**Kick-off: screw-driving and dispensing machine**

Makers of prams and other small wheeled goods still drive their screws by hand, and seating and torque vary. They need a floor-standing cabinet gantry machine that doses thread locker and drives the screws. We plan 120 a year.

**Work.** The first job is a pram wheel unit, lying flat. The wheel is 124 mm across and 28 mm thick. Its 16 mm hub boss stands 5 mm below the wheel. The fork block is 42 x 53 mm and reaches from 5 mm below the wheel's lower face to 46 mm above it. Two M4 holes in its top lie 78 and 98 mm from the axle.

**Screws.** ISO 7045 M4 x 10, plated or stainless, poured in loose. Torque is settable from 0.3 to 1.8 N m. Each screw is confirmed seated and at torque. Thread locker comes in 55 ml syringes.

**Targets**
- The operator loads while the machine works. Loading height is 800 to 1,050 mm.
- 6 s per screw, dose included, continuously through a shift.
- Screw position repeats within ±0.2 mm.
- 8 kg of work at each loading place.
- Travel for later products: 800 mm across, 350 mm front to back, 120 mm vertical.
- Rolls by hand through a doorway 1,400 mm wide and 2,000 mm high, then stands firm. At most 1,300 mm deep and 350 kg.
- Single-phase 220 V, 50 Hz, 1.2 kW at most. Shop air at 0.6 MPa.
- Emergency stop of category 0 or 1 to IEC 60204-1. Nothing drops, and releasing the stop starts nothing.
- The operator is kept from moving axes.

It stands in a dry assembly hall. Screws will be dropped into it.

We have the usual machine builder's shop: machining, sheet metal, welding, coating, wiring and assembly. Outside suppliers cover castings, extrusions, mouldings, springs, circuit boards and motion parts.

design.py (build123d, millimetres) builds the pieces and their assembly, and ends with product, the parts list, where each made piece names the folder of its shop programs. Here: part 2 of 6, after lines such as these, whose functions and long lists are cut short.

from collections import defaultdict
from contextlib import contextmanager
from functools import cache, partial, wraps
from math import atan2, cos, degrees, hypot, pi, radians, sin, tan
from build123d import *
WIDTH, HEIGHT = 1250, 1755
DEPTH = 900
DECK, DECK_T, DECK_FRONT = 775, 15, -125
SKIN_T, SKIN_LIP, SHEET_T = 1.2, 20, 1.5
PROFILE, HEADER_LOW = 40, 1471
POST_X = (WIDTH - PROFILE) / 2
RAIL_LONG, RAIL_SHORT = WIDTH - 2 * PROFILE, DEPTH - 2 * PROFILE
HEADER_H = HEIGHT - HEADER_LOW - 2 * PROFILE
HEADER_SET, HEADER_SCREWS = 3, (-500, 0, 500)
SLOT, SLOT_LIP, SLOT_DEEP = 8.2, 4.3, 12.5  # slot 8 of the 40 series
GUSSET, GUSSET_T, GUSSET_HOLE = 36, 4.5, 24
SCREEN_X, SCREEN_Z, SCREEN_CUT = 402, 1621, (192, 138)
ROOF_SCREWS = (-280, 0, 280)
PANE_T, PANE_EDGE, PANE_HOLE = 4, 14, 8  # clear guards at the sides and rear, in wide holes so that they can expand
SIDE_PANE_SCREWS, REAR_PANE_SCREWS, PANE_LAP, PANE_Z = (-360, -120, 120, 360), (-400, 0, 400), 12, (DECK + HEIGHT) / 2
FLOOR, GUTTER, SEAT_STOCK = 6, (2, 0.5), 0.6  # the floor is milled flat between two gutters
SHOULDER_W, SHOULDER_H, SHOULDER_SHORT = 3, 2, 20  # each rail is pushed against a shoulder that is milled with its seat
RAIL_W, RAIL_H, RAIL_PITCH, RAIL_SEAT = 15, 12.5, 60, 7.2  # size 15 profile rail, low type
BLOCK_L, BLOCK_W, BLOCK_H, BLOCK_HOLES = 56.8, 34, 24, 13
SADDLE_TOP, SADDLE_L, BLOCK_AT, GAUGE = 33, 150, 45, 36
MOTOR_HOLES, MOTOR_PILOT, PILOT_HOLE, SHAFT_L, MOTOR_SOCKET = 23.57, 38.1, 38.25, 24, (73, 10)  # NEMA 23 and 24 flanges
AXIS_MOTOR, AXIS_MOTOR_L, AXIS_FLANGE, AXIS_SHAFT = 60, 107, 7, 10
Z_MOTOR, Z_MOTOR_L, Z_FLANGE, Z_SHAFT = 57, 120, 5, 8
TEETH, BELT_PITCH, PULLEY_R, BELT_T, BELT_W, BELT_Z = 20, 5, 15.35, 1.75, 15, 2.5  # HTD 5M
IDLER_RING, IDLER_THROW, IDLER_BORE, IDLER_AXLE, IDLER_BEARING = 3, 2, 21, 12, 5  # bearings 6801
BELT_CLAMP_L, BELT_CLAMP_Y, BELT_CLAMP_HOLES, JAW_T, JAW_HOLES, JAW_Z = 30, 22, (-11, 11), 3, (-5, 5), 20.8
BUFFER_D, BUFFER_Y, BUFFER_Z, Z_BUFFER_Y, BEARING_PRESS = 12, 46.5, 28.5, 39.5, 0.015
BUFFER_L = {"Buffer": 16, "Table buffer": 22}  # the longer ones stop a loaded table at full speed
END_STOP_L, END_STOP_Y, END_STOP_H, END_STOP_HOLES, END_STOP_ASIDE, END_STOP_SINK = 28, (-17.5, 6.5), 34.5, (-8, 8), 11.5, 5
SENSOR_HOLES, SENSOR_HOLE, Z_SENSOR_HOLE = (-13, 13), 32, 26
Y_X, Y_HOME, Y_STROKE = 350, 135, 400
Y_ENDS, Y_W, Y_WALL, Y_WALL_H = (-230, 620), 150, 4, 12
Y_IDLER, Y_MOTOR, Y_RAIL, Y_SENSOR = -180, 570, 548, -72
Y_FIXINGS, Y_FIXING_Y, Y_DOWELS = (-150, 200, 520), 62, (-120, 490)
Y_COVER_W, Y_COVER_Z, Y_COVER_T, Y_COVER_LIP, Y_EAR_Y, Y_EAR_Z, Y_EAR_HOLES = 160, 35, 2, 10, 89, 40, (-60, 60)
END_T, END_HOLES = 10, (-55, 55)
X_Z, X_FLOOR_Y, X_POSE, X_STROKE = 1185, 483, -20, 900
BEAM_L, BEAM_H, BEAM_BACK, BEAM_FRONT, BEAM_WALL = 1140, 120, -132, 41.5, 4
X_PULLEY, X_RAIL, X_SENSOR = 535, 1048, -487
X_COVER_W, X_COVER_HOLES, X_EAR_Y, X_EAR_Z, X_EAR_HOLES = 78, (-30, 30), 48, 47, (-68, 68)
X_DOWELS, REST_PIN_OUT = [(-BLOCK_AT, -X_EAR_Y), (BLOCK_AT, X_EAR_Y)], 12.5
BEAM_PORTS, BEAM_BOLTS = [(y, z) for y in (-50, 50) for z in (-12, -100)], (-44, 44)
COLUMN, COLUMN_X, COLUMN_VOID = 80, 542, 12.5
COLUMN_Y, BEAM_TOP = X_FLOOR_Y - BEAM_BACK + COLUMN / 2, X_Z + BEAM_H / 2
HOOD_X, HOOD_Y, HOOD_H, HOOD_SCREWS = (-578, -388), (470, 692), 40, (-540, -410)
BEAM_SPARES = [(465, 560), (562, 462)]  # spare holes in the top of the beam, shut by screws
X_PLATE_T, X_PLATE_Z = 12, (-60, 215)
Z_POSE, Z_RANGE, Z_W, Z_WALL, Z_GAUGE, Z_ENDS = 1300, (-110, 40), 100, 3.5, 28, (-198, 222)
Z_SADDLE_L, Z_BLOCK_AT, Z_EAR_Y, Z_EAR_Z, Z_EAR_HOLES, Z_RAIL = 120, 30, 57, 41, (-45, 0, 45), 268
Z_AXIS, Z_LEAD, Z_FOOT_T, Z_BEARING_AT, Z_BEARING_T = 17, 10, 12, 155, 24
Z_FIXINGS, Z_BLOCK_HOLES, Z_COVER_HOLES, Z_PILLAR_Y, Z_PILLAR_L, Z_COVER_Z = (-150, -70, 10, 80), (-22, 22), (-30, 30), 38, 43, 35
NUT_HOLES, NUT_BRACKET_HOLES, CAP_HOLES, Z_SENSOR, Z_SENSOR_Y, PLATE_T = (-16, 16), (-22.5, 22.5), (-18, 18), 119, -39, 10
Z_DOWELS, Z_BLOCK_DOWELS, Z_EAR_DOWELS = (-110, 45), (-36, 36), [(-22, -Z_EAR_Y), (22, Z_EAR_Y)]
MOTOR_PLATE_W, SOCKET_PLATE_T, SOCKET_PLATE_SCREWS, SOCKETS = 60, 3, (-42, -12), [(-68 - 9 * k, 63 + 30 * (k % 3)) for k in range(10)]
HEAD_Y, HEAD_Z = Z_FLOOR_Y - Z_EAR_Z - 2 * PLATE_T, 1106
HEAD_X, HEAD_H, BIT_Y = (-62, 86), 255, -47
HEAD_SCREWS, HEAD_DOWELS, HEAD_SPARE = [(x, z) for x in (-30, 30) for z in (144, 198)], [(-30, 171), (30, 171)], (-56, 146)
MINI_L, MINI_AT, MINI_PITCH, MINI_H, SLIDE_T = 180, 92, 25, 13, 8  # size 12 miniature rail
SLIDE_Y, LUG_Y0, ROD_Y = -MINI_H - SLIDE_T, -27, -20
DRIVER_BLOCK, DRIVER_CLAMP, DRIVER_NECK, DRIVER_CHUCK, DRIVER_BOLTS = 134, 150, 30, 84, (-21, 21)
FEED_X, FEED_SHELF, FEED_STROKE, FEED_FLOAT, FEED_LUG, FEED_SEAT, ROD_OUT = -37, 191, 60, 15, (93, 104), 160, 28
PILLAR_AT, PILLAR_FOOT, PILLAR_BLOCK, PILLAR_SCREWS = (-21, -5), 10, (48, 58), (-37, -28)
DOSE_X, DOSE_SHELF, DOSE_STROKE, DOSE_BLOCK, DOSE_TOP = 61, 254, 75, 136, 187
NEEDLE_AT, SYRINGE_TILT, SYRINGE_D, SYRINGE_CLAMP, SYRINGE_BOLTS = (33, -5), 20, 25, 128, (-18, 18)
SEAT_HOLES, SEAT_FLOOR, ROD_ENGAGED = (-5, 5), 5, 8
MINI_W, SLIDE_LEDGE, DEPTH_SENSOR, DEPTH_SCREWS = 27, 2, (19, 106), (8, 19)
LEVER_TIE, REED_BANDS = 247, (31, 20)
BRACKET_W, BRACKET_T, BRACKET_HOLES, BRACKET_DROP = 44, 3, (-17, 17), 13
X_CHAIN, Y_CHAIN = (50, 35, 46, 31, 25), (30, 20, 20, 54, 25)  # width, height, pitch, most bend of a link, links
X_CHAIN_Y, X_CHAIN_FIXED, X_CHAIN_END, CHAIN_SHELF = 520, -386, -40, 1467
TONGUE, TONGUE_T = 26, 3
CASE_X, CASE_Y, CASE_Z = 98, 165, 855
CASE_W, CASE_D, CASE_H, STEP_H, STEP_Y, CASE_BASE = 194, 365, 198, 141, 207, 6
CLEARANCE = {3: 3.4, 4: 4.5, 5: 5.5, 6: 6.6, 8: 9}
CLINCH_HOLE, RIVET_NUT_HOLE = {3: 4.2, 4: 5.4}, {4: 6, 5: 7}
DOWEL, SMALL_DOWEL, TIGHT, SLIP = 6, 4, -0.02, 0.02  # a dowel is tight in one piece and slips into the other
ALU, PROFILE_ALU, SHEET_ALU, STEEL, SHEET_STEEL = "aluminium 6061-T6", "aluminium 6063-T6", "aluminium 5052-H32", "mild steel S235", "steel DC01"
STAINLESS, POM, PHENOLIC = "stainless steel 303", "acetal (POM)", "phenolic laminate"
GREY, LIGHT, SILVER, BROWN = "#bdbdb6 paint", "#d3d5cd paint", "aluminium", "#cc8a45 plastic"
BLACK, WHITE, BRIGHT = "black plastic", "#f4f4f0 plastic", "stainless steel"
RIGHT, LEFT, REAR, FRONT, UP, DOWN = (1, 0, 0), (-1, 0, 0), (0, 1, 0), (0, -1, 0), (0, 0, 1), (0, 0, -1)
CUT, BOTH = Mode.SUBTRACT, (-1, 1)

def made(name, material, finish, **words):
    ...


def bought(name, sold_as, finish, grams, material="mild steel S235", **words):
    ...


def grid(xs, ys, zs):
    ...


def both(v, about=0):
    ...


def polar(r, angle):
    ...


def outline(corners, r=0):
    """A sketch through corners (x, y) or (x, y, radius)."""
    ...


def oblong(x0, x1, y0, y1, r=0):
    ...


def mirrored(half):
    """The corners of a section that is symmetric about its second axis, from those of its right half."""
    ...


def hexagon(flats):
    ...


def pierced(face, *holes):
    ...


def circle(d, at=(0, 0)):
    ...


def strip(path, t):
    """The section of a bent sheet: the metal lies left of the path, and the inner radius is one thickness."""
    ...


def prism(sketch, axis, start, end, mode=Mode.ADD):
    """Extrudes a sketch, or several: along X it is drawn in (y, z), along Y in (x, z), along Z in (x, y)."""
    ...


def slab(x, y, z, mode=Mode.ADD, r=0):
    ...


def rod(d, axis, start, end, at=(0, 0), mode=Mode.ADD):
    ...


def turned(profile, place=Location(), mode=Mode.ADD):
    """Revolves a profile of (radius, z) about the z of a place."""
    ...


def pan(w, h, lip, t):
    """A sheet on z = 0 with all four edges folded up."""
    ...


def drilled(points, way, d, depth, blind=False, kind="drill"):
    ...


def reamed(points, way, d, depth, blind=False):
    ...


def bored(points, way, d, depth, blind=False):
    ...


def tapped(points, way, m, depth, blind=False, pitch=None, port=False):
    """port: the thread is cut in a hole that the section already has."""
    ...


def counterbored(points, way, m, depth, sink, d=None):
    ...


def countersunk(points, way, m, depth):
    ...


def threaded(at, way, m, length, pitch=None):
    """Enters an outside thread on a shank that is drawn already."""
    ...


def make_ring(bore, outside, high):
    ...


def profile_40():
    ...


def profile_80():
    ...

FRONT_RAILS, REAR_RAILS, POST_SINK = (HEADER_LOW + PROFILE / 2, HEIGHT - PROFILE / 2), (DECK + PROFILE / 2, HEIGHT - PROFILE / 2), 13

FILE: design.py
def post(rails):
    with BuildPart() as p:
        prism(profile_40(), "Z", 0, HEIGHT - DECK)
        tapped([(0, 0, 0)], UP, 8, 13, port=True)
        counterbored(grid(PROFILE / 2, 0, [z - DECK for z in rails]), LEFT, 8, PROFILE, POST_SINK)
    return p.part


@made("Front post", PROFILE_ALU, SILVER)
def make_front_post():
    return post(FRONT_RAILS)


@made("Rear post", PROFILE_ALU, SILVER)
def make_rear_post():
    return post(REAR_RAILS)


@made("Long profile", PROFILE_ALU, SILVER)
def make_long_profile():
    with BuildPart() as p:
        prism(profile_40(), "X", *both(RAIL_LONG / 2))
        for s in BOTH:
            tapped([(s * RAIL_LONG / 2, 0, 0)], (-s, 0, 0), 8, 22, port=True)
    return p.part


@made("Side profile", PROFILE_ALU, SILVER)
def make_side_profile():
    with BuildPart() as p:
        prism(profile_40(), "Y", *both(RAIL_SHORT / 2))
    return p.part


def slot_strip_section():
    w = SLOT / 2
    return outline(mirrored([(w, 0), (w, SLOT_LIP), (w + 0.4, SLOT_LIP), (w - 0.2, 6.5), (w - 1, 6.5), (w - 1, 1)]))


@made("Post strip", "PVC", BLACK)
def make_post_strip():
    with BuildPart() as p:
        prism(slot_strip_section(), "Z", 0, HEIGHT - DECK)
    return p.part


@made("Header strip", "PVC", BLACK)
def make_header_strip():
    with BuildPart() as p:
        prism(slot_strip_section(), "Z", *both(RAIL_LONG / 2))
    return p.part


@made("Header panel", SHEET_STEEL, "#c3c5bc paint")
def make_header_panel():
    with BuildPart() as p:
        pan(RAIL_LONG - 3, HEADER_H, 30, SHEET_T)
        slab(both(SCREEN_CUT[0] / 2, SCREEN_X), both(SCREEN_CUT[1] / 2, HEADER_LOW + PROFILE + HEADER_H / 2 - SCREEN_Z), (0, SHEET_T), CUT)
        for s in BOTH:
            drilled(grid(HEADER_SCREWS, s * HEADER_H / 2, PROFILE / 2 - HEADER_SET), (0, -s, 0), 7, SHEET_T)
    return p.part


@made("Roof", SHEET_ALU, LIGHT)
def make_roof():
    with BuildPart() as p:
        slab(both(WIDTH / 2 - 3), both(DEPTH / 2 - 3), (0, 2), r=4)
        drilled(grid(both(POST_X), ROOF_SCREWS, 0), UP, 7, 2)
    return p.part


PANE_ROWS = both((HEIGHT - DECK - PROFILE) / 2)
SIDE_PANE_HOLES, REAR_PANE_HOLES = grid(SIDE_PANE_SCREWS, PANE_ROWS, 0), grid(REAR_PANE_SCREWS, PANE_ROWS, 0) + grid(both(POST_X), 0, 0)


def pane(wide, holes, openings=()):
    with BuildPart() as p:
        slab(both(wide / 2), both(PANE_ROWS[1] + PANE_EDGE), (0, PANE_T), r=6)
        if openings:
            prism(openings, "Z", 0, PANE_T, CUT)
        drilled(holes, UP, PANE_HOLE, PANE_T)
    return p.part


@made("Side pane", "acrylic", "clear")
def make_side_pane():
    return pane(RAIL_SHORT + 2 * PANE_LAP, SIDE_PANE_HOLES)


@made("Rear pane", "acrylic", "clear")
def make_rear_pane():
    near = DEPTH - CASE_Y - CASE_D
    x, z = filling_way(near, near + PANE_T, 2, 2)  # the pane's own y points down
    mouths = [oblong(s * CASE_X + x[0], s * CASE_X + x[1], *sorted(PANE_Z - CASE_Z - v for v in z), 3) for s in BOTH]
    return pane(2 * (POST_X + PANE_EDGE), REAR_PANE_HOLES, mouths)


@bought("T-nut", "T-slot nut M6 with spring ball, for slot 8", "zinc steel", 9)
def make_t_nut():
    with BuildPart() as p:  # z = 0 is the face of the profile
        prism(outline(mirrored([(3.9, -1.5), (3.9, -SLOT_LIP), (8, -SLOT_LIP), (8, -8), (5, -11)])), "X", -9, 9)
        turned([(0, -SLOT_DEEP), (0.8, -SLOT_DEEP), (1.8, -11), (0, -11)], Pos(X=6.5))  # the ball keeps it from sliding down an upright slot
        tapped([(0, 0, -1.5)], DOWN, 6, 9.5)
    return p.part


@bought("Gusset", "die-cast corner bracket 36 x 36 for slot 8", SILVER, 28, "aluminium A380")
def make_gusset():
    with BuildPart() as p:
        prism(outline([(0, 0), (GUSSET, 0), (GUSSET, GUSSET_T), (GUSSET_T, GUSSET), (0, GUSSET)]), "X", -14, 14)
        slab(both(11), (GUSSET_T, GUSSET), (GUSSET_T, GUSSET), CUT)
        drilled([(0, GUSSET_HOLE, 0)], UP, 6.6, GUSSET_T)
        drilled([(0, 0, GUSSET_HOLE)], REAR, 6.6, GUSSET_T)
    return p.part


SCREEN = "7 inch touchscreen HMI, 24 V 5 W"
SCREEN_CLAMPS = grid(both(SCREEN_CUT[0] / 2 - 10), 0, -30)


@bought("Touchscreen", SCREEN, "#141412 plastic", 520, "ABS")
def make_touchscreen():
    with BuildPart() as p:
        slab(both(100), both(74), (0, 7), r=3)
        chamfer(p.edges().group_by(Axis.Z)[-1], 1.5)
        slab(both(SCREEN_CUT[0] / 2 - 0.5), both(SCREEN_CUT[1] / 2 - 0.5), (-30, 0))
        slab(both(77), both(44, 5), (5, 7), CUT)
        tapped(SCREEN_CLAMPS, UP, 4, 10, blind=True)
    return p.part


@bought("Screen glass", SCREEN, "#77727a plastic", 60, "PC")
def make_screen_glass():
    with BuildPart() as p:
        slab(both(77), both(44, 5), (5, 6))
    return p.part


@bought("Screen clamp", "panel clamp of the touchscreen", "zinc steel", 15)
def make_screen_clamp():
    with BuildPart() as p:
        prism(outline([(-7, 0), (-7, -3), (14, -3), (14, 30 - SHEET_T), (11, 30 - SHEET_T), (11, 0)]), "Y", -20, 20)
        drilled([(0, 0, 0)], DOWN, 4.5, 3)
    return p.part


# ======================================================================== Parts that the linear modules share
def rail_holes(length, pitch=RAIL_PITCH):
    count = int((length - 16) // pitch) + 1
    count -= 1 - count % 2
    return [(k - (count - 1) / 2) * pitch for k in range(count)]


def rail_screws(length, middle, gauge, z):
    return grid([middle + x for x in rail_holes(length)], both(gauge), z)


def module_floor(wall, gauge, stock):
    """The right half of a module's floor, inward from its wall. stock: what the extrusion has more, on the floor and on each side of the shoulder."""
    edge, rail = wall - GUTTER[0], gauge - RAIL_W / 2
    rib = [(rail + stock, stock), (rail + stock, SHOULDER_H), (rail - SHOULDER_W - stock, SHOULDER_H), (rail - SHOULDER_W - stock, stock)] if stock else []
    return [(y, z, 0) for y, z in [(wall, -GUTTER[1]), (edge, -GUTTER[1]), (edge, stock), *rib]]


def shoulders(length, middle, gauge):
    rail = gauge - RAIL_W / 2
    return [oblong(*both(length / 2 - SHOULDER_SHORT, middle), *both(SHOULDER_W / 2, y)) for y in both(rail - SHOULDER_W / 2)]


def rail_section(play=0):
    w = RAIL_W / 2 + play
    return outline(mirrored([(w, 0), (w, 6.5 + play), (w - 1.5, 8), (w, 9.5 - play), (w, RAIL_H + play)]))


def make_rail(length):
    with BuildPart() as p:
        prism(rail_section(), "X", *both(length / 2))
        counterbored(grid(rail_holes(length), 0, RAIL_H), DOWN, 4, RAIL_H, RAIL_H - RAIL_SEAT)
    return p.part


for _axis, _length in (("X", X_RAIL), ("Y", Y_RAIL), ("Z", Z_RAIL)):
    bought(f"{_axis} rail", f"profile rail EGR15 size 15 x {_length}", BRIGHT, round(1.25 * _length), "bearing steel 100Cr6")(partial(make_rail, _length))


@bought("Rail block", "profile rail block EGH15CA size 15, with wipers", BRIGHT, 150, "bearing steel 100Cr6")
def make_rail_block():
    with BuildPart() as p:
        slab(both(BLOCK_L / 2), both(BLOCK_W / 2 - 0.5), (4.5, BLOCK_H - 1))
        slab(both(20), both(BLOCK_W / 2), (4.5, BLOCK_H))
        prism(rail_section(0.03), "X", *both(BLOCK_L / 2), CUT)
        tapped(grid(both(BLOCK_HOLES), both(BLOCK_HOLES), BLOCK_H), DOWN, 4, 6.5, blind=True)
    return p.part


def block_screws(at, gauge, z):
    return grid([x + h for x in both(at) for h in both(BLOCK_HOLES)], [y + h for y in both(gauge) for h in both(BLOCK_HOLES)], z)


def stepper(size, length, flange, shaft):
    with BuildPart() as p:
        half = size / 2
        slab(both(half), both(half), (-flange, 0), r=4)
        corner = [(half, 18), (18, 18, 3), (18, half)]
        prism(outline([(x * c - y * s, x * s + y * c, *r) for c, s in ((1, 0), (0, 1), (-1, 0), (0, -1)) for x, y, *r in corner]), "Z", -length, -flange)
        rod(MOTOR_PILOT, "Z", 0, 1.6)
        rod(16, "Y", half, half + MOTOR_SOCKET[1], (0, -MOTOR_SOCKET[0]))
        prism(pierced(circle(13, (0, -MOTOR_SOCKET[0])), circle(1.5, (0, 5 - MOTOR_SOCKET[0]))), "Y", half + MOTOR_SOCKET[1] - 2, half + MOTOR_SOCKET[1], CUT)  # the socket and its key
        rod(shaft + 0.04, "Z", -40, 1.6, mode=CUT)
        rod(30, "Z", -60, -10, mode=CUT)
        drilled(grid(both(MOTOR_HOLES), both(MOTOR_HOLES), 0), DOWN, 5, flange)
    return p.part


def stepper_shaft(shaft):
    with BuildPart() as p:
        rod(shaft, "Z", -11, SHAFT_L)
        rod(29.6, "Z", -59.9, -10.1)
        slab((shaft / 2 - 0.5, shaft), both(shaft), (6, SHAFT_L), CUT)
    return p.part


AXIS_STEPPER = "closed-loop stepper motor NEMA 24, 3 N m, 48 V 5 A, shaft 10 for 230 N radial at 20 from the flange, with 1000 line encoder and keyed socket"
Z_STEPPER = "closed-loop stepper motor NEMA 23, 1.2 N m, 48 V 3 A, with 1000 line encoder, 24 V brake 1.5 N m and keyed socket"
bought("Axis motor", AXIS_STEPPER, "#222222 paint", 1180)(partial(stepper, AXIS_MOTOR, AXIS_MOTOR_L, AXIS_FLANGE, AXIS_SHAFT))
bought("Axis motor rotor", AXIS_STEPPER, BRIGHT, 340)(partial(stepper_shaft, AXIS_SHAFT))
bought("Z motor", Z_STEPPER, "#222222 paint", 1050)(partial(stepper, Z_MOTOR, Z_MOTOR_L, Z_FLANGE, Z_SHAFT))
bought("Z motor rotor", Z_STEPPER, BRIGHT, 200)(partial(stepper_shaft, Z_SHAFT))
PULLEY_SCREW = BELT_Z + BELT_W / 2


def toothed_wheel():
    """The belt's teeth sink into the grooves, so that its cords run on a pitch circle of 20 x 5."""
    rod(2 * PULLEY_R, "Z", 2, 18)
    prism([circle(3.1, polar(PULLEY_R - 0.6, (k + 0.5) * 360 / TEETH)) for k in range(TEETH)], "Z", 2, 18, CUT)
    for z in ((1, 2), (18, 19)):
        rod(36, "Z", *z)


@bought("Pulley", f"timing pulley HTD 5M, {TEETH} teeth, bore {AXIS_SHAFT}", SILVER, 30, ALU)
def make_pulley():
    with BuildPart() as p:
        toothed_wheel()
        rod(AXIS_SHAFT, "Z", 1, 19, mode=CUT)
        tapped([(PULLEY_R, 0, PULLEY_SCREW)], LEFT, 4, PULLEY_R - 4)
        tapped([(0, PULLEY_R, PULLEY_SCREW)], FRONT, 4, PULLEY_R - 4)
    return p.part


def make_belt(span):  # its teeth are left off
    with BuildPart() as p:
        loop = lambda r: oblong(*both(span / 2 + r), *both(r), r)
        prism(pierced(loop(PULLEY_R + BELT_T), loop(PULLEY_R)), "Z", BELT_Z, BELT_Z + BELT_W)
    return p.part


for _axis, _span in (("X", 2 * X_PULLEY), ("Y", Y_MOTOR - Y_IDLER)):
    _length = 2 * _span + TEETH * BELT_PITCH
    bought(f"{_axis} belt", f"toothed belt HTD 5M x {BELT_W}, steel cord, {_length} long", "black rubber", round(0.06 * _length), "TPU")(partial(make_belt, _span))

IDLER_SHOULDER, IDLER_HEAD, RING_D = 18, 4, 14.5
IDLER_STACK = 2 * (IDLER_RING + IDLER_BEARING)


@bought("Idler", f"toothed idler pulley HTD 5M, {TEETH} teeth, with seats for two bearings 6801", SILVER, 17, ALU)
def make_idler():
    with BuildPart() as p:
        toothed_wheel()
        b, s, seat = (IDLER_BORE - BEARING_PRESS) / 2, IDLER_SHOULDER / 2, IDLER_RING + IDLER_BEARING
        turned([(0, 1), (b + 0.4, 1), (b, 1.4), (b, seat), (s, seat), (s, seat + IDLER_RING), (b, seat + IDLER_RING), (b, 18.6), (b + 0.4, 19), (0, 19)], mode=CUT)
    return p.part


@made("Idler axle", STAINLESS, BRIGHT)
def make_idler_axle():
    with BuildPart() as p:  # the hole is off centre: turning the axle tensions the belt, to 95 N a side
        r, top = IDLER_AXLE / 2 - 0.005, IDLER_STACK + IDLER_HEAD
        turned([(0, 0.3), (r - 0.4, 0.3), (r, 0.7), (r, IDLER_STACK), (RING_D / 2, IDLER_STACK), (RING_D / 2, top), (0, top)])
        drilled([(0, IDLER_THROW, top)], DOWN, 5.5, top)
        drilled([(0, -4, top)], DOWN, 2.5, 3, blind=True)
    return p.part


@made("Idler ring", STAINLESS, BRIGHT)
def make_idler_ring():
    return make_ring(IDLER_AXLE + 0.1, RING_D, IDLER_RING)


@made("Belt clamp", ALU, SILVER)
def make_belt_clamp():
    with BuildPart() as p:
        back, heel = PULLEY_R + BELT_T, BELT_Z + BELT_W + 0.5
        prism(outline([(back, BELT_Z), (27, BELT_Z), (27, BLOCK_H), (PULLEY_R, BLOCK_H), (PULLEY_R, heel), (back, heel)]), "X", *both(BELT_CLAMP_L / 2))
        tapped(grid(JAW_HOLES, PULLEY_R, JAW_Z), REAR, 3, 27 - PULLEY_R)
        tapped(grid(BELT_CLAMP_HOLES, BELT_CLAMP_Y, BLOCK_H), DOWN, 4, 9, blind=True)
    return p.part


@bought("Belt jaw", "belt clamp plate for HTD 5M x 15", "zinc steel", 15)
def make_belt_jaw():
    with BuildPart() as p:
        slab(both(BELT_CLAMP_L / 2), (PULLEY_R - JAW_T, PULLEY_R), (2, BLOCK_H - 0.3))
        prism([circle(2.6, (x * BELT_PITCH, PULLEY_R)) for x in range(-2, 3)], "Z", 2, BELT_Z + BELT_W, CUT)
        drilled(grid(JAW_HOLES, PULLEY_R, JAW_Z), FRONT, 3.4, JAW_T)
    return p.part


def make_buffer(length):
    with BuildPart() as p:
        turned([(0, -8), (2, -8), (2.5, -7.5), (2.5, 0), (BUFFER_D / 2, 0), (BUFFER_D / 2, length, 0.5), (0, length)])
        threaded((0, 0, 0), DOWN, 5, 8)
    return p.part


for _name, _grams in (("Buffer", 4), ("Table buffer", 5)):
    _sold = f"polyurethane buffer {BUFFER_D} x {BUFFER_L[_name]}, 90 Shore A, with stud M5 x 8"
    bought(_name, _sold, BLACK, _grams, "TPU")(partial(make_buffer, BUFFER_L[_name]))


@made("End stop", ALU, SILVER)
def make_end_stop():
    with BuildPart() as p:  # it takes a buffer at either end
        slab(both(END_STOP_L / 2), END_STOP_Y, (0, END_STOP_H), r=1)
        counterbored(grid(END_STOP_HOLES, -END_STOP_ASIDE, END_STOP_H), DOWN, 4, END_STOP_H, END_STOP_SINK)
        for s in BOTH:
            tapped([(s * END_STOP_L / 2, 0, BUFFER_Z)], (-s, 0, 0), 5, 9, blind=True)
    return p.part


def end_stops(middle, stroke, buffer):
    """The places of the end stops of a belt module, two at each end."""
    return grid(both((stroke + SADDLE_L + END_STOP_L) / 2 + BUFFER_L[buffer], middle), both(BUFFER_Y), 0)


def end_stop_screws(stops, z):
    return [(x + h, y - END_STOP_ASIDE * y / abs(y), z) for x, y, _ in stops for h in END_STOP_HOLES]


@bought("Home sensor", "inductive home sensor, 24 V NPN, factor 1: 4 mm on aluminium too", "#e08a1e plastic", 15, "PBT-GF30")
def make_home_sensor():
    with BuildPart() as p:
        slab(both(17), both(6), (0, 4), r=2)
        slab(both(8), both(6), (4, BLOCK_H - 2))
        drilled(grid(SENSOR_HOLES, 0, 4), DOWN, 3.4, 4)
    return p.part


def belt_module_holes(rail, middle, stroke, motor, idler, sensor, buffer):
    """The holes in the floor of a belt module."""
    tapped(rail_screws(rail, middle, GAUGE, 0) + end_stop_screws(end_stops(middle, stroke, buffer), 0), DOWN, 4, FLOOR)
    tapped([(idler, IDLER_THROW, 0)], DOWN, 5, FLOOR)
    tapped(grid([sensor + h for h in SENSOR_HOLES], 0, 0), DOWN, 3, FLOOR)
    tapped(grid(both(MOTOR_HOLES, motor), both(MOTOR_HOLES), -FLOOR), UP, 4, FLOOR)


def belt_saddle_holes():
    counterbored(grid(BELT_CLAMP_HOLES, BELT_CLAMP_Y, SADDLE_TOP), DOWN, 4, SADDLE_TOP - BLOCK_H, 4.5)


# ======================================================================== Y modules
def y_body_section(stock=0):
    w = Y_W / 2
    return outline(mirrored([(w, -FLOOR), (w, Y_WALL_H), (w - Y_WALL, Y_WALL_H), *module_floor(w - Y_WALL, GAUGE, stock)]), 0.5)


Y_END_AT = (Y_ENDS[0] + END_T / 2, Y_ENDS[1] - END_T / 2)


@made("Y body", PROFILE_ALU, LIGHT)
def make_y_body():
    with BuildPart() as p:
        prism(y_body_section(), "X", *Y_ENDS)
        prism(shoulders(Y_RAIL, Y_STROKE / 2, GAUGE), "Z", 0, SHOULDER_H)
        belt_module_holes(Y_RAIL, Y_STROKE / 2, Y_STROKE, Y_MOTOR, Y_IDLER, Y_SENSOR, "Table buffer")
        drilled([(Y_MOTOR, 0, 0)], DOWN, PILOT_HOLE, FLOOR)
        reamed(grid(Y_DOWELS, Y_FIXING_Y, 0), DOWN, DOWEL + SLIP, FLOOR)
        drilled(grid(Y_FIXINGS, both(Y_FIXING_Y), 0), DOWN, 5.5, FLOOR)
        drilled([(Y_SENSOR + SENSOR_HOLE, 0, 0)], DOWN, 9, FLOOR)
        countersunk(grid(Y_END_AT, END_HOLES, -FLOOR), UP, 4, FLOOR)
    return p.part


@made("Y end block", ALU, LIGHT)
def make_y_end_block():
    with BuildPart() as p:
        prism(oblong(*both(Y_W / 2 - Y_WALL - 0.3), 0, Y_COVER_Z, 1), "X", *both(END_T / 2))
        tapped(grid(0, END_HOLES, 0), UP, 4, 8, blind=True)
        tapped(grid(0, END_HOLES, Y_COVER_Z), DOWN, 3, 7, blind=True)
    return p.part


@made("Y saddle", ALU, SILVER)
def make_y_saddle():
    with BuildPart() as p:  # its wings pass under the cover's edges
        ear, wing = both(6, Y_EAR_Y), Y_COVER_Z - Y_COVER_LIP - 2
        prism(outline(mirrored([(58, BLOCK_H), (58, 14), (ear[1], 14), (ear[1], Y_EAR_Z), (ear[0], Y_EAR_Z), (ear[0], wing), (70, wing), (70, SADDLE_TOP)])), "X", *both(SADDLE_L / 2))
        counterbored(block_screws(BLOCK_AT, GAUGE, SADDLE_TOP), DOWN, 4, SADDLE_TOP - BLOCK_H, 4.5)
        belt_saddle_holes()
        tapped(grid(Y_EAR_HOLES, both(Y_EAR_Y), Y_EAR_Z), DOWN, 5, 12, blind=True)
    return p.part


@made("Y cover", STEEL, LIGHT)
def make_y_cover():
    with BuildPart() as p:  # it bears a leaning hand, and comes to rest on the end stops before it meets the saddle
        w = Y_COVER_W / 2
        prism(strip([(w, -Y_COVER_LIP), (w, Y_COVER_T), (-w, Y_COVER_T), (-w, -Y_COVER_LIP)], Y_COVER_T), "X", *Y_ENDS)
        drilled(grid(Y_END_AT, END_HOLES, 0), UP, 3.4, Y_COVER_T)
    return p.part


# ======================================================================== Bridge and X module
REST_PIN_Z = X_Z - BEAM_H / 2 - DOWEL / 2


@made("Column", PROFILE_ALU, SILVER)
def make_column():
    with BuildPart() as p:
        prism(profile_80(), "Z", 0, BEAM_TOP - DECK)
        tapped(grid(both(COLUMN / 4), both(COLUMN / 4), 0), UP, 8, 18, port=True)
        drilled(grid(both(COLUMN / 4), COLUMN / 2, [X_Z - DECK + z for z in BEAM_BOLTS]), FRONT, 8, COLUMN - SLOT_DEEP + 1)  # for the key
        reamed(grid(both(COLUMN / 4), SLOT_DEEP - COLUMN / 2, REST_PIN_Z - DECK), REAR, DOWEL + TIGHT, COLUMN / 2 - SLOT_DEEP - COLUMN_VOID)  # the beam rests on pins
    return p.part


@bought("Column cap", "end cap for 80 x 80 profile", BLACK, 28, "PA6")
def make_column_cap():
    with BuildPart() as p:
        slab(both(COLUMN / 2), both(COLUMN / 2), (0, 6), r=3)
        prism([circle(d, c[:2]) for d, c in zip((6.78, 6.3, 6.3, 6.3), grid(both(COLUMN / 4), both(COLUMN / 4), 0))], "Z", -9, 0)
    return p.part


def beam_section(stock=0):
    h = BEAM_H / 2
    skin = outline(mirrored([(h, BEAM_BACK), (h, BEAM_FRONT), (h - BEAM_WALL, BEAM_FRONT), *module_floor(h - BEAM_WALL, GAUGE, stock)]), 0.5)
    room = outline(mirrored([(33, BEAM_BACK + 4), (33, BEAM_BACK + 12), (h - 4, BEAM_BACK + 12), (h - 4, -106), (44, -106), (44, -94), (h - 4, -94), (h - 4, -18), (44, -18), (44, -FLOOR)]), 1.5)
    return pierced(skin, room, *[circle(4.2, port) for port in BEAM_PORTS])


X_MOTOR_HOLE, X_SENSOR_HOLE = (-X_PULLEY, X_FLOOR_Y + FLOOR + MOTOR_SOCKET[0]), (-470, 550)


def motor_slot():
    """The X motor slides in from the beam's end with its pulley on; the belt draws its pilot into the slot's round end."""
    r = PILOT_HOLE / 2
    return outline([(-BEAM_L / 2 - r, -r), (r - X_PULLEY, -r, r), (r - X_PULLEY, r, r), (-BEAM_L / 2 - r, r)])


@made("X beam", PROFILE_ALU, LIGHT)
def make_x_beam():
    with BuildPart() as p:
        prism(beam_section(), "X", *both(BEAM_L / 2))
        prism(shoulders(X_RAIL, 0, GAUGE), "Z", 0, SHOULDER_H)
        prism(motor_slot(), "Z", -FLOOR, 0, CUT)
        belt_module_holes(X_RAIL, 0, X_STROKE, -X_PULLEY, X_PULLEY, X_SENSOR, "Buffer")
        drilled(grid(both(MOTOR_HOLES, -X_PULLEY), both(MOTOR_HOLES), BEAM_BACK), UP, 10, BEAM_WALL)  # for the motor's screws
        drilled([(X_SENSOR + SENSOR_HOLE, 0, 0)], DOWN, 9, FLOOR)
        for s in BOTH:
            tapped([(s * BEAM_L / 2, y, z) for y, z in BEAM_PORTS], (-s, 0, 0), 5, 14, port=True)
        tapped(grid([x + c for x in both(COLUMN_X) for c in both(COLUMN / 4)], BEAM_BOLTS, BEAM_BACK), UP, 8, 12)
        top = lambda x, y: (x, BEAM_H / 2, X_FLOOR_Y - y)
        drilled([top(*X_MOTOR_HOLE)], FRONT, 22, BEAM_WALL)
        drilled([top(*X_SENSOR_HOLE)], FRONT, 9, BEAM_WALL)
        tapped([top(X_CHAIN_FIXED - TONGUE, X_CHAIN_Y + y) for y in both(X_CHAIN[0] / 4)], FRONT, 4, BEAM_WALL)
        tapped([top(x, HOOD_Y[0] - 8) for x in HOOD_SCREWS] + [top(*at) for at in BEAM_SPARES], FRONT, 4, BEAM_WALL)
    return p.part


@made("X end plate", ALU, LIGHT)
def make_x_end_plate():
    with BuildPart() as p:
        prism(oblong(*both(BEAM_H / 2), BEAM_BACK, BEAM_FRONT, 0.5), "X", 0, END_T)
        countersunk([(END_T, y, z) for y, z in BEAM_PORTS], LEFT, 5, END_T)
        tapped(grid(END_T / 2, X_COVER_HOLES, BEAM_FRONT), DOWN, 4, 8, blind=True)
    return p.part


@made("X saddle", ALU, SILVER)
def make_x_saddle():
    with BuildPart() as p:
        ear = both(6, X_EAR_Y)
        prism(outline(mirrored([(ear[1], BLOCK_H), (ear[1], X_EAR_Z), (ear[0], X_EAR_Z), (ear[0], SADDLE_TOP)])), "X", *both(SADDLE_L / 2))
        for top, in_ear in ((SADDLE_TOP, False), (X_EAR_Z, True)):
            counterbored([s for s in block_screws(BLOCK_AT, GAUGE, top) if (abs(s[1]) > ear[0]) == in_ear], DOWN, 4, top - BLOCK_H, top - BLOCK_H - 4.5)
        belt_saddle_holes()
        tapped(grid(X_EAR_HOLES, both(X_EAR_Y), X_EAR_Z), DOWN, 5, 12, blind=True)
        reamed([(*at, X_EAR_Z) for at in X_DOWELS], DOWN, DOWEL + TIGHT, X_EAR_Z - BLOCK_H)
    return p.part


@made("X cover", SHEET_ALU, "#c3c5bc paint")
def make_x_cover():
    with BuildPart() as p:
        w = X_COVER_W / 2
        prism(strip([(w, -6.5), (w, SHEET_T), (-w, SHEET_T), (-w, -6.5)], SHEET_T), "X", *both(BEAM_L / 2 - 2))
        slab(both(BEAM_L / 2 + END_T), both(w - 2 * SHEET_T), (0, SHEET_T))
        drilled(grid(both((BEAM_L + END_T) / 2), X_COVER_HOLES, 0), UP, 4.5, SHEET_T)
    return p.part


@made("Cable hood", SHEET_STEEL, "#d9dbd4 paint")
def make_cable_hood():
    with BuildPart() as p:  # open toward the chain
        (x0, x1), deep, e = (0, HOOD_X[1] - HOOD_X[0]), HOOD_Y[1] - HOOD_Y[0], 2 * SHEET_T + 0.5
        prism(strip([(deep, 0), (deep, HOOD_H), (0, HOOD_H), (0, SHEET_T), (-15, SHEET_T)], SHEET_T), "X", x0 + e, x1)
        prism(strip([(x1, HOOD_H), (x0, HOOD_H), (x0, 0)], SHEET_T), "Y", e, deep - e)
        drilled(grid([x - HOOD_X[0] for x in HOOD_SCREWS], -8, 0), UP, 4.5, SHEET_T)
    return p.part


CHAIN_BRACKET_X, CHAIN_BRACKET_Z = X_CHAIN_END - TONGUE - X_POSE, (X_PLATE_Z[1] - 40, X_PLATE_Z[1] - 10)


@made("X plate", ALU, SILVER)
def make_x_plate():
    with BuildPart() as p:
        slab(both(SADDLE_L / 2), X_PLATE_Z, (0, X_PLATE_T), r=3)
        counterbored(grid(X_EAR_HOLES, both(X_EAR_Y), X_PLATE_T), DOWN, 5, X_PLATE_T, 5.5)
        counterbored(grid(both(12), [Z_POSE - X_Z + s for s in Z_FIXINGS], 0), UP, 5, X_PLATE_T, 5.5)
        tapped(grid(CHAIN_BRACKET_X, CHAIN_BRACKET_Z, 0), UP, 5, X_PLATE_T)
        reamed([(x, y, X_PLATE_T) for x, y in X_DOWELS + [(0, Z_POSE - X_Z + s) for s in Z_DOWELS]], DOWN, DOWEL + SLIP, X_PLATE_T)
    return p.part


@made("X chain bracket", SHEET_STEEL, GREY)
def make_x_chain_bracket():
    with BuildPart() as p:
        reach, low = X_CHAIN_Y - X_FLOOR_Y + X_EAR_Z, X_Z - CHAIN_SHELF
        prism(strip([(reach + X_CHAIN[0] / 2, 0), (0, 0), (0, low + CHAIN_BRACKET_Z[0] - 12)], 3), "X", -14, 26)
        drilled(grid(0, 0, [low + z for z in CHAIN_BRACKET_Z]), REAR, 5.5, 3)
        drilled(grid(0, both(X_CHAIN[0] / 4, reach), 0), DOWN, CLINCH_HOLE[4], 3)
    return p.part


def chain_cheeks(size, at, pins, reach):
    """The two cheeks round a pivot at x = at: inner ones with pins, or outer ones with bores. They run on to x = reach."""
    w, h = size[0] / 2, size[1] / 2 - 1
    t, nose = 1 + h / 12, at + h * (1 if reach < at else -1)
    for s in BOTH:
        prism(outline([(nose, -h, h), (nose, h, h), (reach, h), (reach, -h)]), "Y", *sorted((s * (w - 2 * t), s * (w - t - 0.05)) if pins else (s * (w - t), s * w)))
        rod(h + 0.06 * (not pins), "Y", *sorted((s * (w - 2 * t), s * (w - 0.5 * pins))), (at, 0), Mode.ADD if pins else CUT)


def make_chain_link(size):
    w, h, pitch, bend, _ = size
    with BuildPart() as p:
        shoulder, bar = h / 2 - 0.7, pitch / 2 - h / 2 * tan(radians(bend / 2)) - 1
        chain_cheeks(size, 0, False, pitch - shoulder)
        chain_cheeks(size, pitch, True, shoulder)
        slab((shoulder, pitch - shoulder), both(w / 2), both(h / 2))
        bar = min(bar, pitch / 2 - (h * 2 - 4) ** 0.5 - 0.3)
        for z in ((-h / 2, 2 - h / 2), (h / 2 - 2, h / 2)):
            slab(both(bar, pitch / 2), both(w / 2 - 2 - h / 12), z)
        slab((0, pitch), both(w / 2 - 2 - (h - 2) / 12), both(h / 2 - 2), CUT)
    return p.part


def make_chain_end(size, fixed):
    """The fixed end has the pins, the moving end the bores; each is screwed down by its tongue."""
    w, h, way = size[0], size[1], -1 if fixed else 1
    with BuildPart() as p:
        chain_cheeks(size, 0, fixed, way * (TONGUE + 7))
        slab(sorted((way * h / 2, way * (TONGUE + 7))), both(w / 2), sorted((way * h / 2, way * (h / 2 - TONGUE_T))))
        drilled(grid(way * TONGUE, both(w / 4), way * h / 2), (0, 0, -way), 4.5, TONGUE_T)
    return p.part


for _axis, _size, _grams in (("X", X_CHAIN, 30), ("Y", Y_CHAIN, 6)):
    _sold = f"drag chain {_size[0]} x {_size[1]}, pitch {_size[2]}, {_size[4]} links, with end brackets"
    bought(f"{_axis} chain link", _sold, "#161616 plastic", _grams, "PA6")(partial(make_chain_link, _size))
    bought(f"{_axis} chain fixed end", _sold, "#161616 plastic", _grams, "PA6")(partial(make_chain_end, _size, True))
    bought(f"{_axis} chain moving end", _sold, "#161616 plastic", _grams, "PA6")(partial(make_chain_end, _size, False))


def chain_angles(size, run, rise):
    """The heading of each link: a level run, the loop, and a straight run to an end so far along and above the first pivot."""
    *_, pitch, bend, count = size

    def lay(start, shut):
        turn, each = 167 + max(shut, 0), bend + min(shut, 0)
        return [min(max((k - start) * each, 0), turn) for k in range(count)]

    def solve(miss, low, high):
        for _ in range(32):
            middle = (low + high) / 2
            low, high = (middle, high) if miss(middle) < 0 else (low, middle)
        return low

    reach = lambda angles, k: sum(polar(pitch, a)[k] for a in angles)
    rolled = lambda shut: lay(solve(lambda start: reach(lay(start, shut), 0) - run, -1, count), shut)
    return rolled(solve(lambda shut: rise - reach(rolled(shut), 1), -bend / 2, 13))


# ======================================================================== Z module
def z_body_section(stock=0):
    w = Z_W / 2
    return outline(mirrored([(w, -FLOOR), (w, BLOCK_H - 2), (w - Z_WALL, BLOCK_H - 2), *module_floor(w - Z_WALL, Z_GAUGE, stock)]), 0.5)


Z_MIDDLE, Z_INSIDE, NUT_BRACKET_Z = sum(Z_RANGE) / 2, Z_W / 2 - Z_WALL - 0.5, (BLOCK_H + SADDLE_TOP) / 2
Z_END_STOP = (Z_RANGE[1] + (Z_SADDLE_L + END_STOP_L) / 2 + BUFFER_L["Buffer"], Z_BUFFER_Y, 0)
Z_BLOCKS_AT, Z_BEARING_TOP = (Z_ENDS[0] + Z_FOOT_T / 2, Z_BEARING_AT + Z_BEARING_T / 2), Z_BEARING_AT + Z_BEARING_T


@made("Z body", PROFILE_ALU, SILVER)
def make_z_body():
    with BuildPart() as p:
        prism(z_body_section(), "X", *Z_ENDS)
        prism(shoulders(Z_RAIL, Z_MIDDLE, Z_GAUGE), "Z", 0, SHOULDER_H)
        tapped(rail_screws(Z_RAIL, Z_MIDDLE, Z_GAUGE, 0) + end_stop_screws([Z_END_STOP], 0), DOWN, 4, FLOOR)
        tapped(grid(Z_FIXINGS, both(12), 0), DOWN, 5, FLOOR)
        tapped(grid([Z_SENSOR + h for h in SENSOR_HOLES], Z_SENSOR_Y, 0), DOWN, 3, FLOOR)
        drilled([(Z_SENSOR + Z_SENSOR_HOLE, Z_SENSOR_Y, 0)], DOWN, 9, FLOOR)
        drilled(grid(Z_BLOCKS_AT, Z_BLOCK_HOLES, 0), DOWN, 5.5, FLOOR)
        reamed(grid(Z_DOWELS, 0, 0), DOWN, DOWEL + TIGHT, FLOOR)
        reamed(grid(Z_BLOCKS_AT, Z_BLOCK_DOWELS, 0), DOWN, SMALL_DOWEL + TIGHT, FLOOR)
    return p.part


def z_block(thick):
    prism(oblong(*both(Z_INSIDE), 0, Z_COVER_Z, 1), "X", *both(thick / 2))
    tapped(grid(0, Z_BLOCK_HOLES, 0), UP, 5, 8, blind=True)
    reamed(grid(0, Z_BLOCK_DOWELS, 0), UP, SMALL_DOWEL + SLIP, 7, blind=True)
    tapped(grid(0, Z_COVER_HOLES, Z_COVER_Z), DOWN, 4, 7, blind=True)

@made("Z foot block", ALU, SILVER)
def make_z_foot_block():
    with BuildPart() as p:
        z_block(Z_FOOT_T)
        bored([(Z_FOOT_T / 2, 0, Z_AXIS)], LEFT, 16 + SLIP, 6, blind=True)  # the outer ring of the bearing 688 floats in it, greased
        drilled([(Z_FOOT_T / 2, 0, Z_AXIS)], LEFT, 13, Z_FOOT_T)
        tapped([(Z_FOOT_T / 2, Z_BUFFER_Y, BUFFER_Z)], LEFT, 5, Z_FOOT_T)
    return p.part


@made("Z bearing block", ALU, SILVER)
def make_z_bearing_block():
    with BuildPart() as p:
        top = Z_BEARING_T / 2
        z_block(Z_BEARING_T)
        bored([(top, 0, Z_AXIS)], LEFT, 22, 13.9, blind=True)  # the cap presses the pair of bearings by 0.1
        drilled([(top, 0, Z_AXIS)], LEFT, 18, Z_BEARING_T)
        drilled(grid(top, NUT_BRACKET_HOLES, NUT_BRACKET_Z), LEFT, 6, Z_BEARING_T)  # for the key to the nut bracket
        tapped(grid(top, CAP_HOLES, Z_AXIS), LEFT, 4, 8, blind=True)
        tapped(grid(top, both(Z_PILLAR_Y), Z_AXIS), LEFT, 6, 14, blind=True)
    return p.part


@made("Z bearing cap", "stainless steel 304", BRIGHT)
def make_z_bearing_cap():
    with BuildPart() as p:
        prism(outline(mirrored([(5, -25, 3), (15, -7, 6), (15, 7, 6), (5, 25, 3)])), "Z", 0, 3)
        drilled([(0, 0, 0)], UP, 18, 3)
        drilled(grid(0, CAP_HOLES, 0), UP, 4.5, 3)
    return p.part


@made("Motor pillar", ALU, SILVER)
def make_motor_pillar():
    return make_ring(CLEARANCE[6], 14, Z_PILLAR_L)


@made("Z motor plate", ALU, SILVER)
def make_z_motor_plate():
    with BuildPart() as p:
        slab(both(MOTOR_PLATE_W / 2), both(Z_W / 2), (0, PLATE_T), r=4)
        bored([(0, 0, PLATE_T)], DOWN, MOTOR_PILOT + 0.05, PLATE_T)
        tapped(grid(both(MOTOR_HOLES), both(MOTOR_HOLES), PLATE_T), DOWN, 4, PLATE_T)
        drilled(grid(0, both(Z_PILLAR_Y), PLATE_T), DOWN, 6.6, PLATE_T)
        tapped(grid(MOTOR_PLATE_W / 2, SOCKET_PLATE_SCREWS, PLATE_T / 2), LEFT, 4, 8, blind=True)
    return p.part


# The leads of the X chain end in this plate, and those of the head plug into it: kind of socket, and how far it stands out behind and in front.
SOCKET_KINDS = {"Driver socket": (16, 16, 30), "Signal socket": (12, 16, 28), "Air bulkhead": (12, 18, 14), "Small air bulkhead": (12, 18, 12)}
HEAD_SOCKETS = ["Small air bulkhead"] * 3 + ["Signal socket"] * 2 + ["Driver socket", "Air bulkhead", "Signal socket"] + ["Small air bulkhead"] * 2


@made("Socket plate", SHEET_ALU, SILVER)
def make_socket_plate():
    with BuildPart() as p:
        prism(outline([(-4, -6), (-4, 8), (-54, 50), (-54, 138), (-163, 138), (-163, 48), (-70, -6)], 4), "Z", -SOCKET_PLATE_T, 0)
        drilled(grid(SOCKET_PLATE_SCREWS, 0, 0), DOWN, 4.5, SOCKET_PLATE_T)
        for at, name in zip(SOCKETS, HEAD_SOCKETS):
            drilled([(*at, 0)], DOWN, SOCKET_KINDS[name][0] + 0.2, SOCKET_PLATE_T)
    return p.part


@made("Z saddle", ALU, SILVER)
def make_z_saddle():
    with BuildPart() as p:
        ear = both(5, Z_EAR_Y)
        prism(outline(mirrored([(ear[1], BLOCK_H), (ear[1], Z_EAR_Z), (ear[0], Z_EAR_Z), (ear[0], SADDLE_TOP)])), "X", *both(Z_SADDLE_L / 2))
        top, tip = Z_SADDLE_L / 2, Z_SENSOR - Z_RANGE[1] + 5  # a finger that covers the home sensor 5 before the buffer is met
        finger = [(top - 1, -11), (top, -11), (top, -6, 4.5), (tip, -6, 2)]
        prism(outline([(x, Z_SENSOR_Y + s * y, *r) for s, half in ((1, finger), (-1, finger[::-1])) for x, y, *r in half]), "Z", BLOCK_H, SADDLE_TOP)
        reamed([(*at, Z_EAR_Z) for at in Z_EAR_DOWELS], DOWN, SMALL_DOWEL + TIGHT, Z_EAR_Z - BLOCK_H)
        counterbored(block_screws(Z_BLOCK_AT, Z_GAUGE, SADDLE_TOP), DOWN, 4, SADDLE_TOP - BLOCK_H, 4.5)
        tapped(grid(Z_EAR_HOLES, both(Z_EAR_Y), Z_EAR_Z), DOWN, 4, 10, blind=True)
        tapped(grid(Z_SADDLE_L / 2, NUT_BRACKET_HOLES, NUT_BRACKET_Z), LEFT, 4, 8, blind=True)
    return p.part


@made("Nut bracket", ALU, SILVER)
def make_nut_bracket():
    with BuildPart() as p:  # its screws lie outside the nut's flange, and are tightened with the nut run up to the bearings
        low, over_rails = SHOULDER_H + 0.5, RAIL_H + 4
        prism(outline(mirrored([(20, low), (20, over_rails, 4.5), (27.8, over_rails), (27.8, Z_COVER_Z - 1)]), 2), "X", 0, PLATE_T)
        bored([(PLATE_T, 0, Z_AXIS)], LEFT, 24.02, PLATE_T)
        tapped(grid(PLATE_T, NUT_HOLES, Z_AXIS), LEFT, 4, PLATE_T)
        counterbored(grid(PLATE_T, NUT_BRACKET_HOLES, NUT_BRACKET_Z), LEFT, 4, PLATE_T, 4.5)
    return p.part


BALL_SCREW = "ball screw 1210, 12 mm, lead 10, C7, with machined ends and nut"
SCREW_ENDS = (Z_ENDS[0] + Z_FOOT_T + 0.5, Z_BEARING_TOP - 13.9)


@bought("Ball screw", BALL_SCREW, BRIGHT, 310, "steel C45")
def make_ball_screw():
    with BuildPart() as p:
        low, high = SCREW_ENDS
        turned([(0, low - 7), (3.5, low - 7), (4.003, low - 6.5), (4.003, low - 0.5), (5, low - 0.5), (5, low), (6, low), (6, high), (4, high), (4, high + 40.5), (3.5, high + 41), (0, high + 41)])
        slab((3.5, 5), both(5), (high + 28, high + 41), CUT)
        threaded((0, 0, high + 14), UP, 8, 10, 1)
    return p.part


@bought("Ball nut", BALL_SCREW, BRIGHT, 120, "steel C45")
def make_ball_nut():
    with BuildPart() as p:
        rod(40, "Z", 0, 10)
        slab(both(15), both(20), (0, 10), Mode.INTERSECT)
        rod(24, "Z", -8, 40)
        rod(12.06, "Z", -8, 40, mode=CUT)
        drilled(grid(0, NUT_HOLES, 0), UP, 4.5, 10)
    return p.part


@bought("Bearing nut", "bearing lock nut M8x1", "blackened steel", 6)
def make_bearing_nut():
    with BuildPart() as p:
        rod(11.5, "Z", 0, 3.5)
        prism(hexagon(13), "Z", 3.5, 9)
        tapped([(0, 0, 9)], DOWN, 8, 9, pitch=1)
    return p.part


@bought("Coupling", "disc coupling 25 x 30, bores 8, 3 N m", SILVER, 35, ALU)
def make_coupling():
    with BuildPart() as p:
        turned([(4, 0), (12.5, 0), (12.5, 12), (10, 12), (10, 18), (12.5, 18), (12.5, 30), (4, 30)])
        tapped(grid(12.5, 0, (7, 23)), LEFT, 4, 9.5)
    return p.part


@made("Z cover", SHEET_ALU, "#b5b7ae paint")
def make_z_cover():
    with BuildPart() as p:
        slab((Z_ENDS[0], Z_ENDS[1] - 1), both(Z_W / 2), (0, 2), r=2)
        drilled(grid(Z_BLOCKS_AT, Z_COVER_HOLES, 0), UP, 4.5, 2)
    return p.part


@made("Z plate", ALU, SILVER)
def make_z_plate():
    with BuildPart() as p:
        slab(both(Z_SADDLE_L / 2), both(Z_EAR_Y + 5), (0, PLATE_T), r=2)
        counterbored(grid(Z_EAR_HOLES, both(Z_EAR_Y), PLATE_T), DOWN, 4, PLATE_T, 4.5)
        tapped([(HEAD_Z + z - Z_POSE, x, PLATE_T) for x, z in HEAD_SCREWS], DOWN, 5, PLATE_T)
        reamed([(*at, PLATE_T) for at in Z_EAR_DOWELS], DOWN, SMALL_DOWEL + SLIP, PLATE_T)
        reamed([(HEAD_Z + z - Z_POSE, x, PLATE_T) for x, z in HEAD_DOWELS], DOWN, DOWEL + TIGHT, PLATE_T)
    return p.part


# ======================================================================== Head
MINI_HOLES = rail_holes(MINI_L, MINI_PITCH)


def mini_screws(y):
    return grid((0, DOSE_X), y, [MINI_AT + h for h in MINI_HOLES])


def depth_screws(y):
    return grid(DEPTH_SENSOR[0], y, [DEPTH_SENSOR[1] + z for z in DEPTH_SCREWS])


def bracket_screws(y):
    return [(x + h, y, z - BRACKET_DROP) for x, z in ((FEED_X, FEED_SHELF), (DOSE_X, DOSE_SHELF)) for h in BRACKET_HOLES]


def slide_screws(x, z, rows, y):
    return grid(both(10, x), y, both(rows, z))


@made("Head plate", ALU, SILVER)
def make_head_plate():
    with BuildPart() as p:
        prism(oblong(*HEAD_X, 0, HEAD_H, 3), "Y", 0, PLATE_T)
        drilled([(x, 0, z) for x, z in HEAD_SCREWS], REAR, 5.5, PLATE_T)
        reamed([(x, 0, z) for x, z in HEAD_DOWELS], REAR, DOWEL + SLIP, PLATE_T)
        tapped(mini_screws(0) + depth_screws(0) + [(HEAD_SPARE[0], 0, HEAD_SPARE[1])], REAR, 3, PLATE_T)
        tapped(bracket_screws(0), REAR, 4, PLATE_T)
        countersunk(grid(PILLAR_SCREWS, PLATE_T, sum(PILLAR_BLOCK) / 2), FRONT, 3, PLATE_T)
    return p.part


def mini_section(play=0):
    w = 6 + play
    return outline(mirrored([(w, 0), (w, -4.5 - play), (w - 1, -5.5), (w, -6.5 + play), (w, -8 - play)]))


@bought("Head rail", "miniature profile rail MGN12 size 12 x 180", "#77787a paint", 115, "stainless steel 420")
def make_head_rail():
    with BuildPart() as p:
        prism(mini_section(), "Z", *both(MINI_L / 2))
        counterbored(grid(0, -8, MINI_HOLES), REAR, 3, 8, 4.5)
    return p.part


def mini_block(length, rows):
    with BuildPart() as p:
        slab(both(MINI_W / 2), (-MINI_H, -3), both(length / 2 - 6))
        slab(both(13), (0.5 - MINI_H, -3), both(length / 2))
        prism(mini_section(0.03), "Z", *both(length / 2), CUT)
        tapped(slide_screws(0, 0, rows, -MINI_H), REAR, 3, 4.5, blind=True)
    return p.part


bought("Long head block", "miniature rail block MGN12H size 12", BRIGHT, 54, "stainless steel 420")(partial(mini_block, 45.4, 10))
bought("Short head block", "miniature rail block MGN12C size 12", BRIGHT, 34, "stainless steel 420")(partial(mini_block, 34.7, 7.5))


@made("Driver slide", ALU, SILVER)
def make_driver_slide():
    with BuildPart() as p:
        low, high = FEED_LUG
        prism(outline([(-47, low, 2), (-29.5, low), (-12, DRIVER_BLOCK - 18, 5), (25, DRIVER_BLOCK - 18, 2), (25, DRIVER_CLAMP + 10, 2), (-26, DRIVER_CLAMP + 10, 2), (-26, high, 3.5), (-47, high, 2)]), "Y", SLIDE_Y, -MINI_H)
        prism(outline([(-47, low, 2), (-29.5, low), (-29.5, high), (-47, high, 2)]), "Y", LUG_Y0, SLIDE_Y)
        ends = (DRIVER_BLOCK - 18, DRIVER_CLAMP + 10)  # this ledge lies against the block's reference side, and is what the depth sensor sees
        prism(outline([(MINI_W / 2, ends[0]), (25, ends[0], 2), (25, ends[1], 2), (MINI_W / 2, ends[1])]), "Y", -MINI_H, SLIDE_LEDGE - MINI_H)
        counterbored(slide_screws(0, DRIVER_BLOCK, 10, SLIDE_Y), REAR, 3, SLIDE_T, 3.5)
        tapped(grid(SEAT_HOLES, SLIDE_Y, DRIVER_CLAMP), REAR, 4, SLIDE_T)
        reamed(grid(DRIVER_BOLTS, SLIDE_Y, DRIVER_CLAMP), REAR, SMALL_DOWEL + TIGHT, SLIDE_T + SLIDE_LEDGE)
        drilled([(FEED_X, ROD_Y, high)], DOWN, 8.5, high - low)
    return p.part


@bought("Depth sensor", "flat inductive sensor 8 x 9 x 28, 24 V NPN, factor 1: 3 mm on aluminium too", BLACK, 6, "PBT-GF30")
def make_depth_sensor():
    with BuildPart() as p:  # the driver's slide uncovers it only when the screw is home
        slab(both(4), (-9, 0), (-4, 24))
        counterbored(grid(0, -9, DEPTH_SCREWS), REAR, 3, 9, 4)
    return p.part


SEAT_Y, DRIVER_CAP_Y, SYRINGE_CAP_Y = (0.5, SLIDE_Y - BIT_Y), (-21, -0.5), (-17, -0.5)


def clamp_half(bore, width, high, bolts, y, dowelled=False):
    """Half of a split clamp about z; the halves stand 1 apart, so that the screws squeeze what lies between."""
    with BuildPart() as p:
        slab(both(width / 2), y, both(high / 2))
        rod(bore, "Z", *both(high / 2), mode=CUT)
        if y == SEAT_Y:
            tapped(grid(bolts, y[0], 0), REAR, 4, 11 if dowelled else 16, blind=True)
            if dowelled:
                reamed(grid(bolts, y[1], 0), FRONT, SMALL_DOWEL + SLIP, 7, blind=True)
            counterbored(grid(SEAT_HOLES, y[0], 0), REAR, 4, y[1] - y[0], y[1] - y[0] - SEAT_FLOOR)
        else:
            drilled(grid(bolts, y[0], 0), REAR, 4.5, y[1] - y[0])
    return p.part


make_driver_seat = made("Driver seat", ALU, SILVER)(partial(clamp_half, DRIVER_NECK, 52, 16, DRIVER_BOLTS, SEAT_Y, dowelled=True))
make_driver_cap = made("Driver cap", ALU, SILVER)(partial(clamp_half, DRIVER_NECK, 52, 16, DRIVER_BOLTS, DRIVER_CAP_Y))
make_syringe_seat = made("Syringe seat", ALU, SILVER)(partial(clamp_half, SYRINGE_D, 46, 12, SYRINGE_BOLTS, SEAT_Y))
make_syringe_cap = made("Syringe cap", ALU, SILVER)(partial(clamp_half, SYRINGE_D, 46, 12, SYRINGE_BOLTS, SYRINGE_CAP_Y))

DRIVER = "in-line electric screwdriver, brushless motor 30 V 60 W with hall encoder, planetary gear, shut-off clutch 0.2 to 2 N m, 1000 rpm"
DRIVER_TOP = 365


@bought("Driver body", DRIVER, "#6a93c8 plastic", 380, "ABS")
def make_driver_body():
    with BuildPart() as p:
        turned([(0, 167), (17.5, 167), (17.5, 215, 200), (19.5, 275, 200), (19.5, 340, 40), (15, DRIVER_TOP, 3), (6, DRIVER_TOP), (5, DRIVER_TOP + 16), (0, DRIVER_TOP + 16)])
        prism([circle(4, (11, z)) for z in (180, 290, 335)], "Y", -20, -12, CUT)
    return p.part


@bought("Driver nose", DRIVER, BLACK, 190, "PA6-GF30")
def make_driver_nose():
    with BuildPart() as p:
        turned([(6.03, DRIVER_CHUCK + 2), (10, DRIVER_CHUCK + 2), (11, 100), (14, 103), (14, 132), (DRIVER_NECK / 2, 134), (DRIVER_NECK / 2, 160), (17.5, 160), (17.5, 167), (0, 167),
                (0, 130.1), (9.1, 130.1), (9.1, 119.9), (6.03, 119.9)])
        prism([circle(2.4, polar(14.3, 30 * k)) for k in range(12)], "Z", 104, 130, CUT)
    return p.part


@bought("Driver lever", DRIVER, BLACK, 10, "ABS")
def make_driver_lever():
    with BuildPart() as p:
        prism(outline([(-16, 238), (-23, 238, 2), (-26, 285, 30), (-22, 306, 2), (-16, 306)]), "X", -8, 8)
        turned([(0, 167), (17.5, 167), (17.5, 215, 200), (19.5, 275, 200), (19.5, 340), (0, 340)], mode=CUT)
    return p.part


@bought("Lever tie", "cable tie 4.8 wide", BLACK, 1, "PA6")
def make_lever_tie():
    with BuildPart() as p:  # it holds the lever down, so that the controller starts the driver
        loop = lambda out: outline(mirrored([(8 + out / 2, -24 - out, 1 + out), (18.6 + out, -9, 8), (18.6 + out, 18.6 + out, 18.6 + out)]))
        prism(pierced(loop(1.2), loop(0)), "Z", *both(2.4, LEVER_TIE))
        slab((19, 27), both(3), both(3.5, LEVER_TIE), r=1)
    return p.part


@bought("Driver spindle", DRIVER, "blackened steel", 45, "alloy steel 42CrMo4")
def make_driver_spindle():
    with BuildPart() as p:  # the bit has play in the chuck, so that the nozzle guides it
        turned([(2.55, DRIVER_CHUCK), (6, DRIVER_CHUCK), (6, 120), (9, 120), (9, 130), (0, 130), (0, 108), (2.55, 108)])
        rod(2, "X", 2.1, 3, (0, 95))  # the sprung ball that keeps the bit
        slab(both(2.6), both(0.6), (102, 108))
    return p.part


@bought("Bit", "screwdriver bit PH2, 5 round x 120 with drive slot", BRIGHT, 18, "tool steel O1")
def make_bit():
    with BuildPart() as p:
        turned([(0, -12), (0.6, -12), (2.5, -8), (2.5, 94), (2, 94), (2, 96), (2.5, 96), (2.5, 108), (0, 108)])
        slab(both(3), both(0.6), (102, 108), CUT)
        prism([oblong(*sorted((x * 0.5, x * 3)), *sorted((y * 0.5, y * 3))) for x in BOTH for y in BOTH], "Z", -12, -6, CUT)
    return p.part


@made("Cylinder bracket", "stainless steel 304", BRIGHT)
def make_cylinder_bracket():
    with BuildPart() as p:
        prism(strip([(0, -20), (0, 0), (ROD_Y - 12, 0)], BRACKET_T), "X", *both(BRACKET_W / 2))
        drilled([(0, ROD_Y, 0)], DOWN, 10.2, BRACKET_T)
        drilled(grid(BRACKET_HOLES, -BRACKET_T, -BRACKET_DROP), REAR, 4.5, BRACKET_T)
    return p.part


def cylinder_ports(stroke):
    return (14, stroke + 48)


def reed_bands(stroke):
    return (REED_BANDS[0], stroke + 51 - REED_BANDS[1])


def pen_cylinder(stroke):
    with BuildPart() as p:
        rod(17.5, "Z", 0, stroke + 55)
        for z in ((0, 21), (stroke + 41, stroke + 55)):
            slab(both(9), both(9), z, r=2)
        for z in reed_bands(stroke):  # the reed switches on their bands
            rod(18.5, "Z", *both(2.5, z))
            slab(both(2.5), (-14, -8), both(9, z), r=1)
        rod(10, "Z", -9, 0)
        threaded((0, 0, 0), DOWN, 10, 9, 1)
        rod(5.06, "Z", -9, 26, mode=CUT)
        rod(16, "Z", 26, stroke + 36, mode=CUT)
        tapped(grid(-9, 0, cylinder_ports(stroke)), RIGHT, 5, 4.5)
    return p.part


def pen_rod(stroke):
    with BuildPart() as p:
        rod(5, "Z", -ROD_OUT, stroke + 26)
        rod(15.9, "Z", stroke + 26, stroke + 36)
        threaded((0, 0, -ROD_OUT), UP, 5, 14)
    return p.part
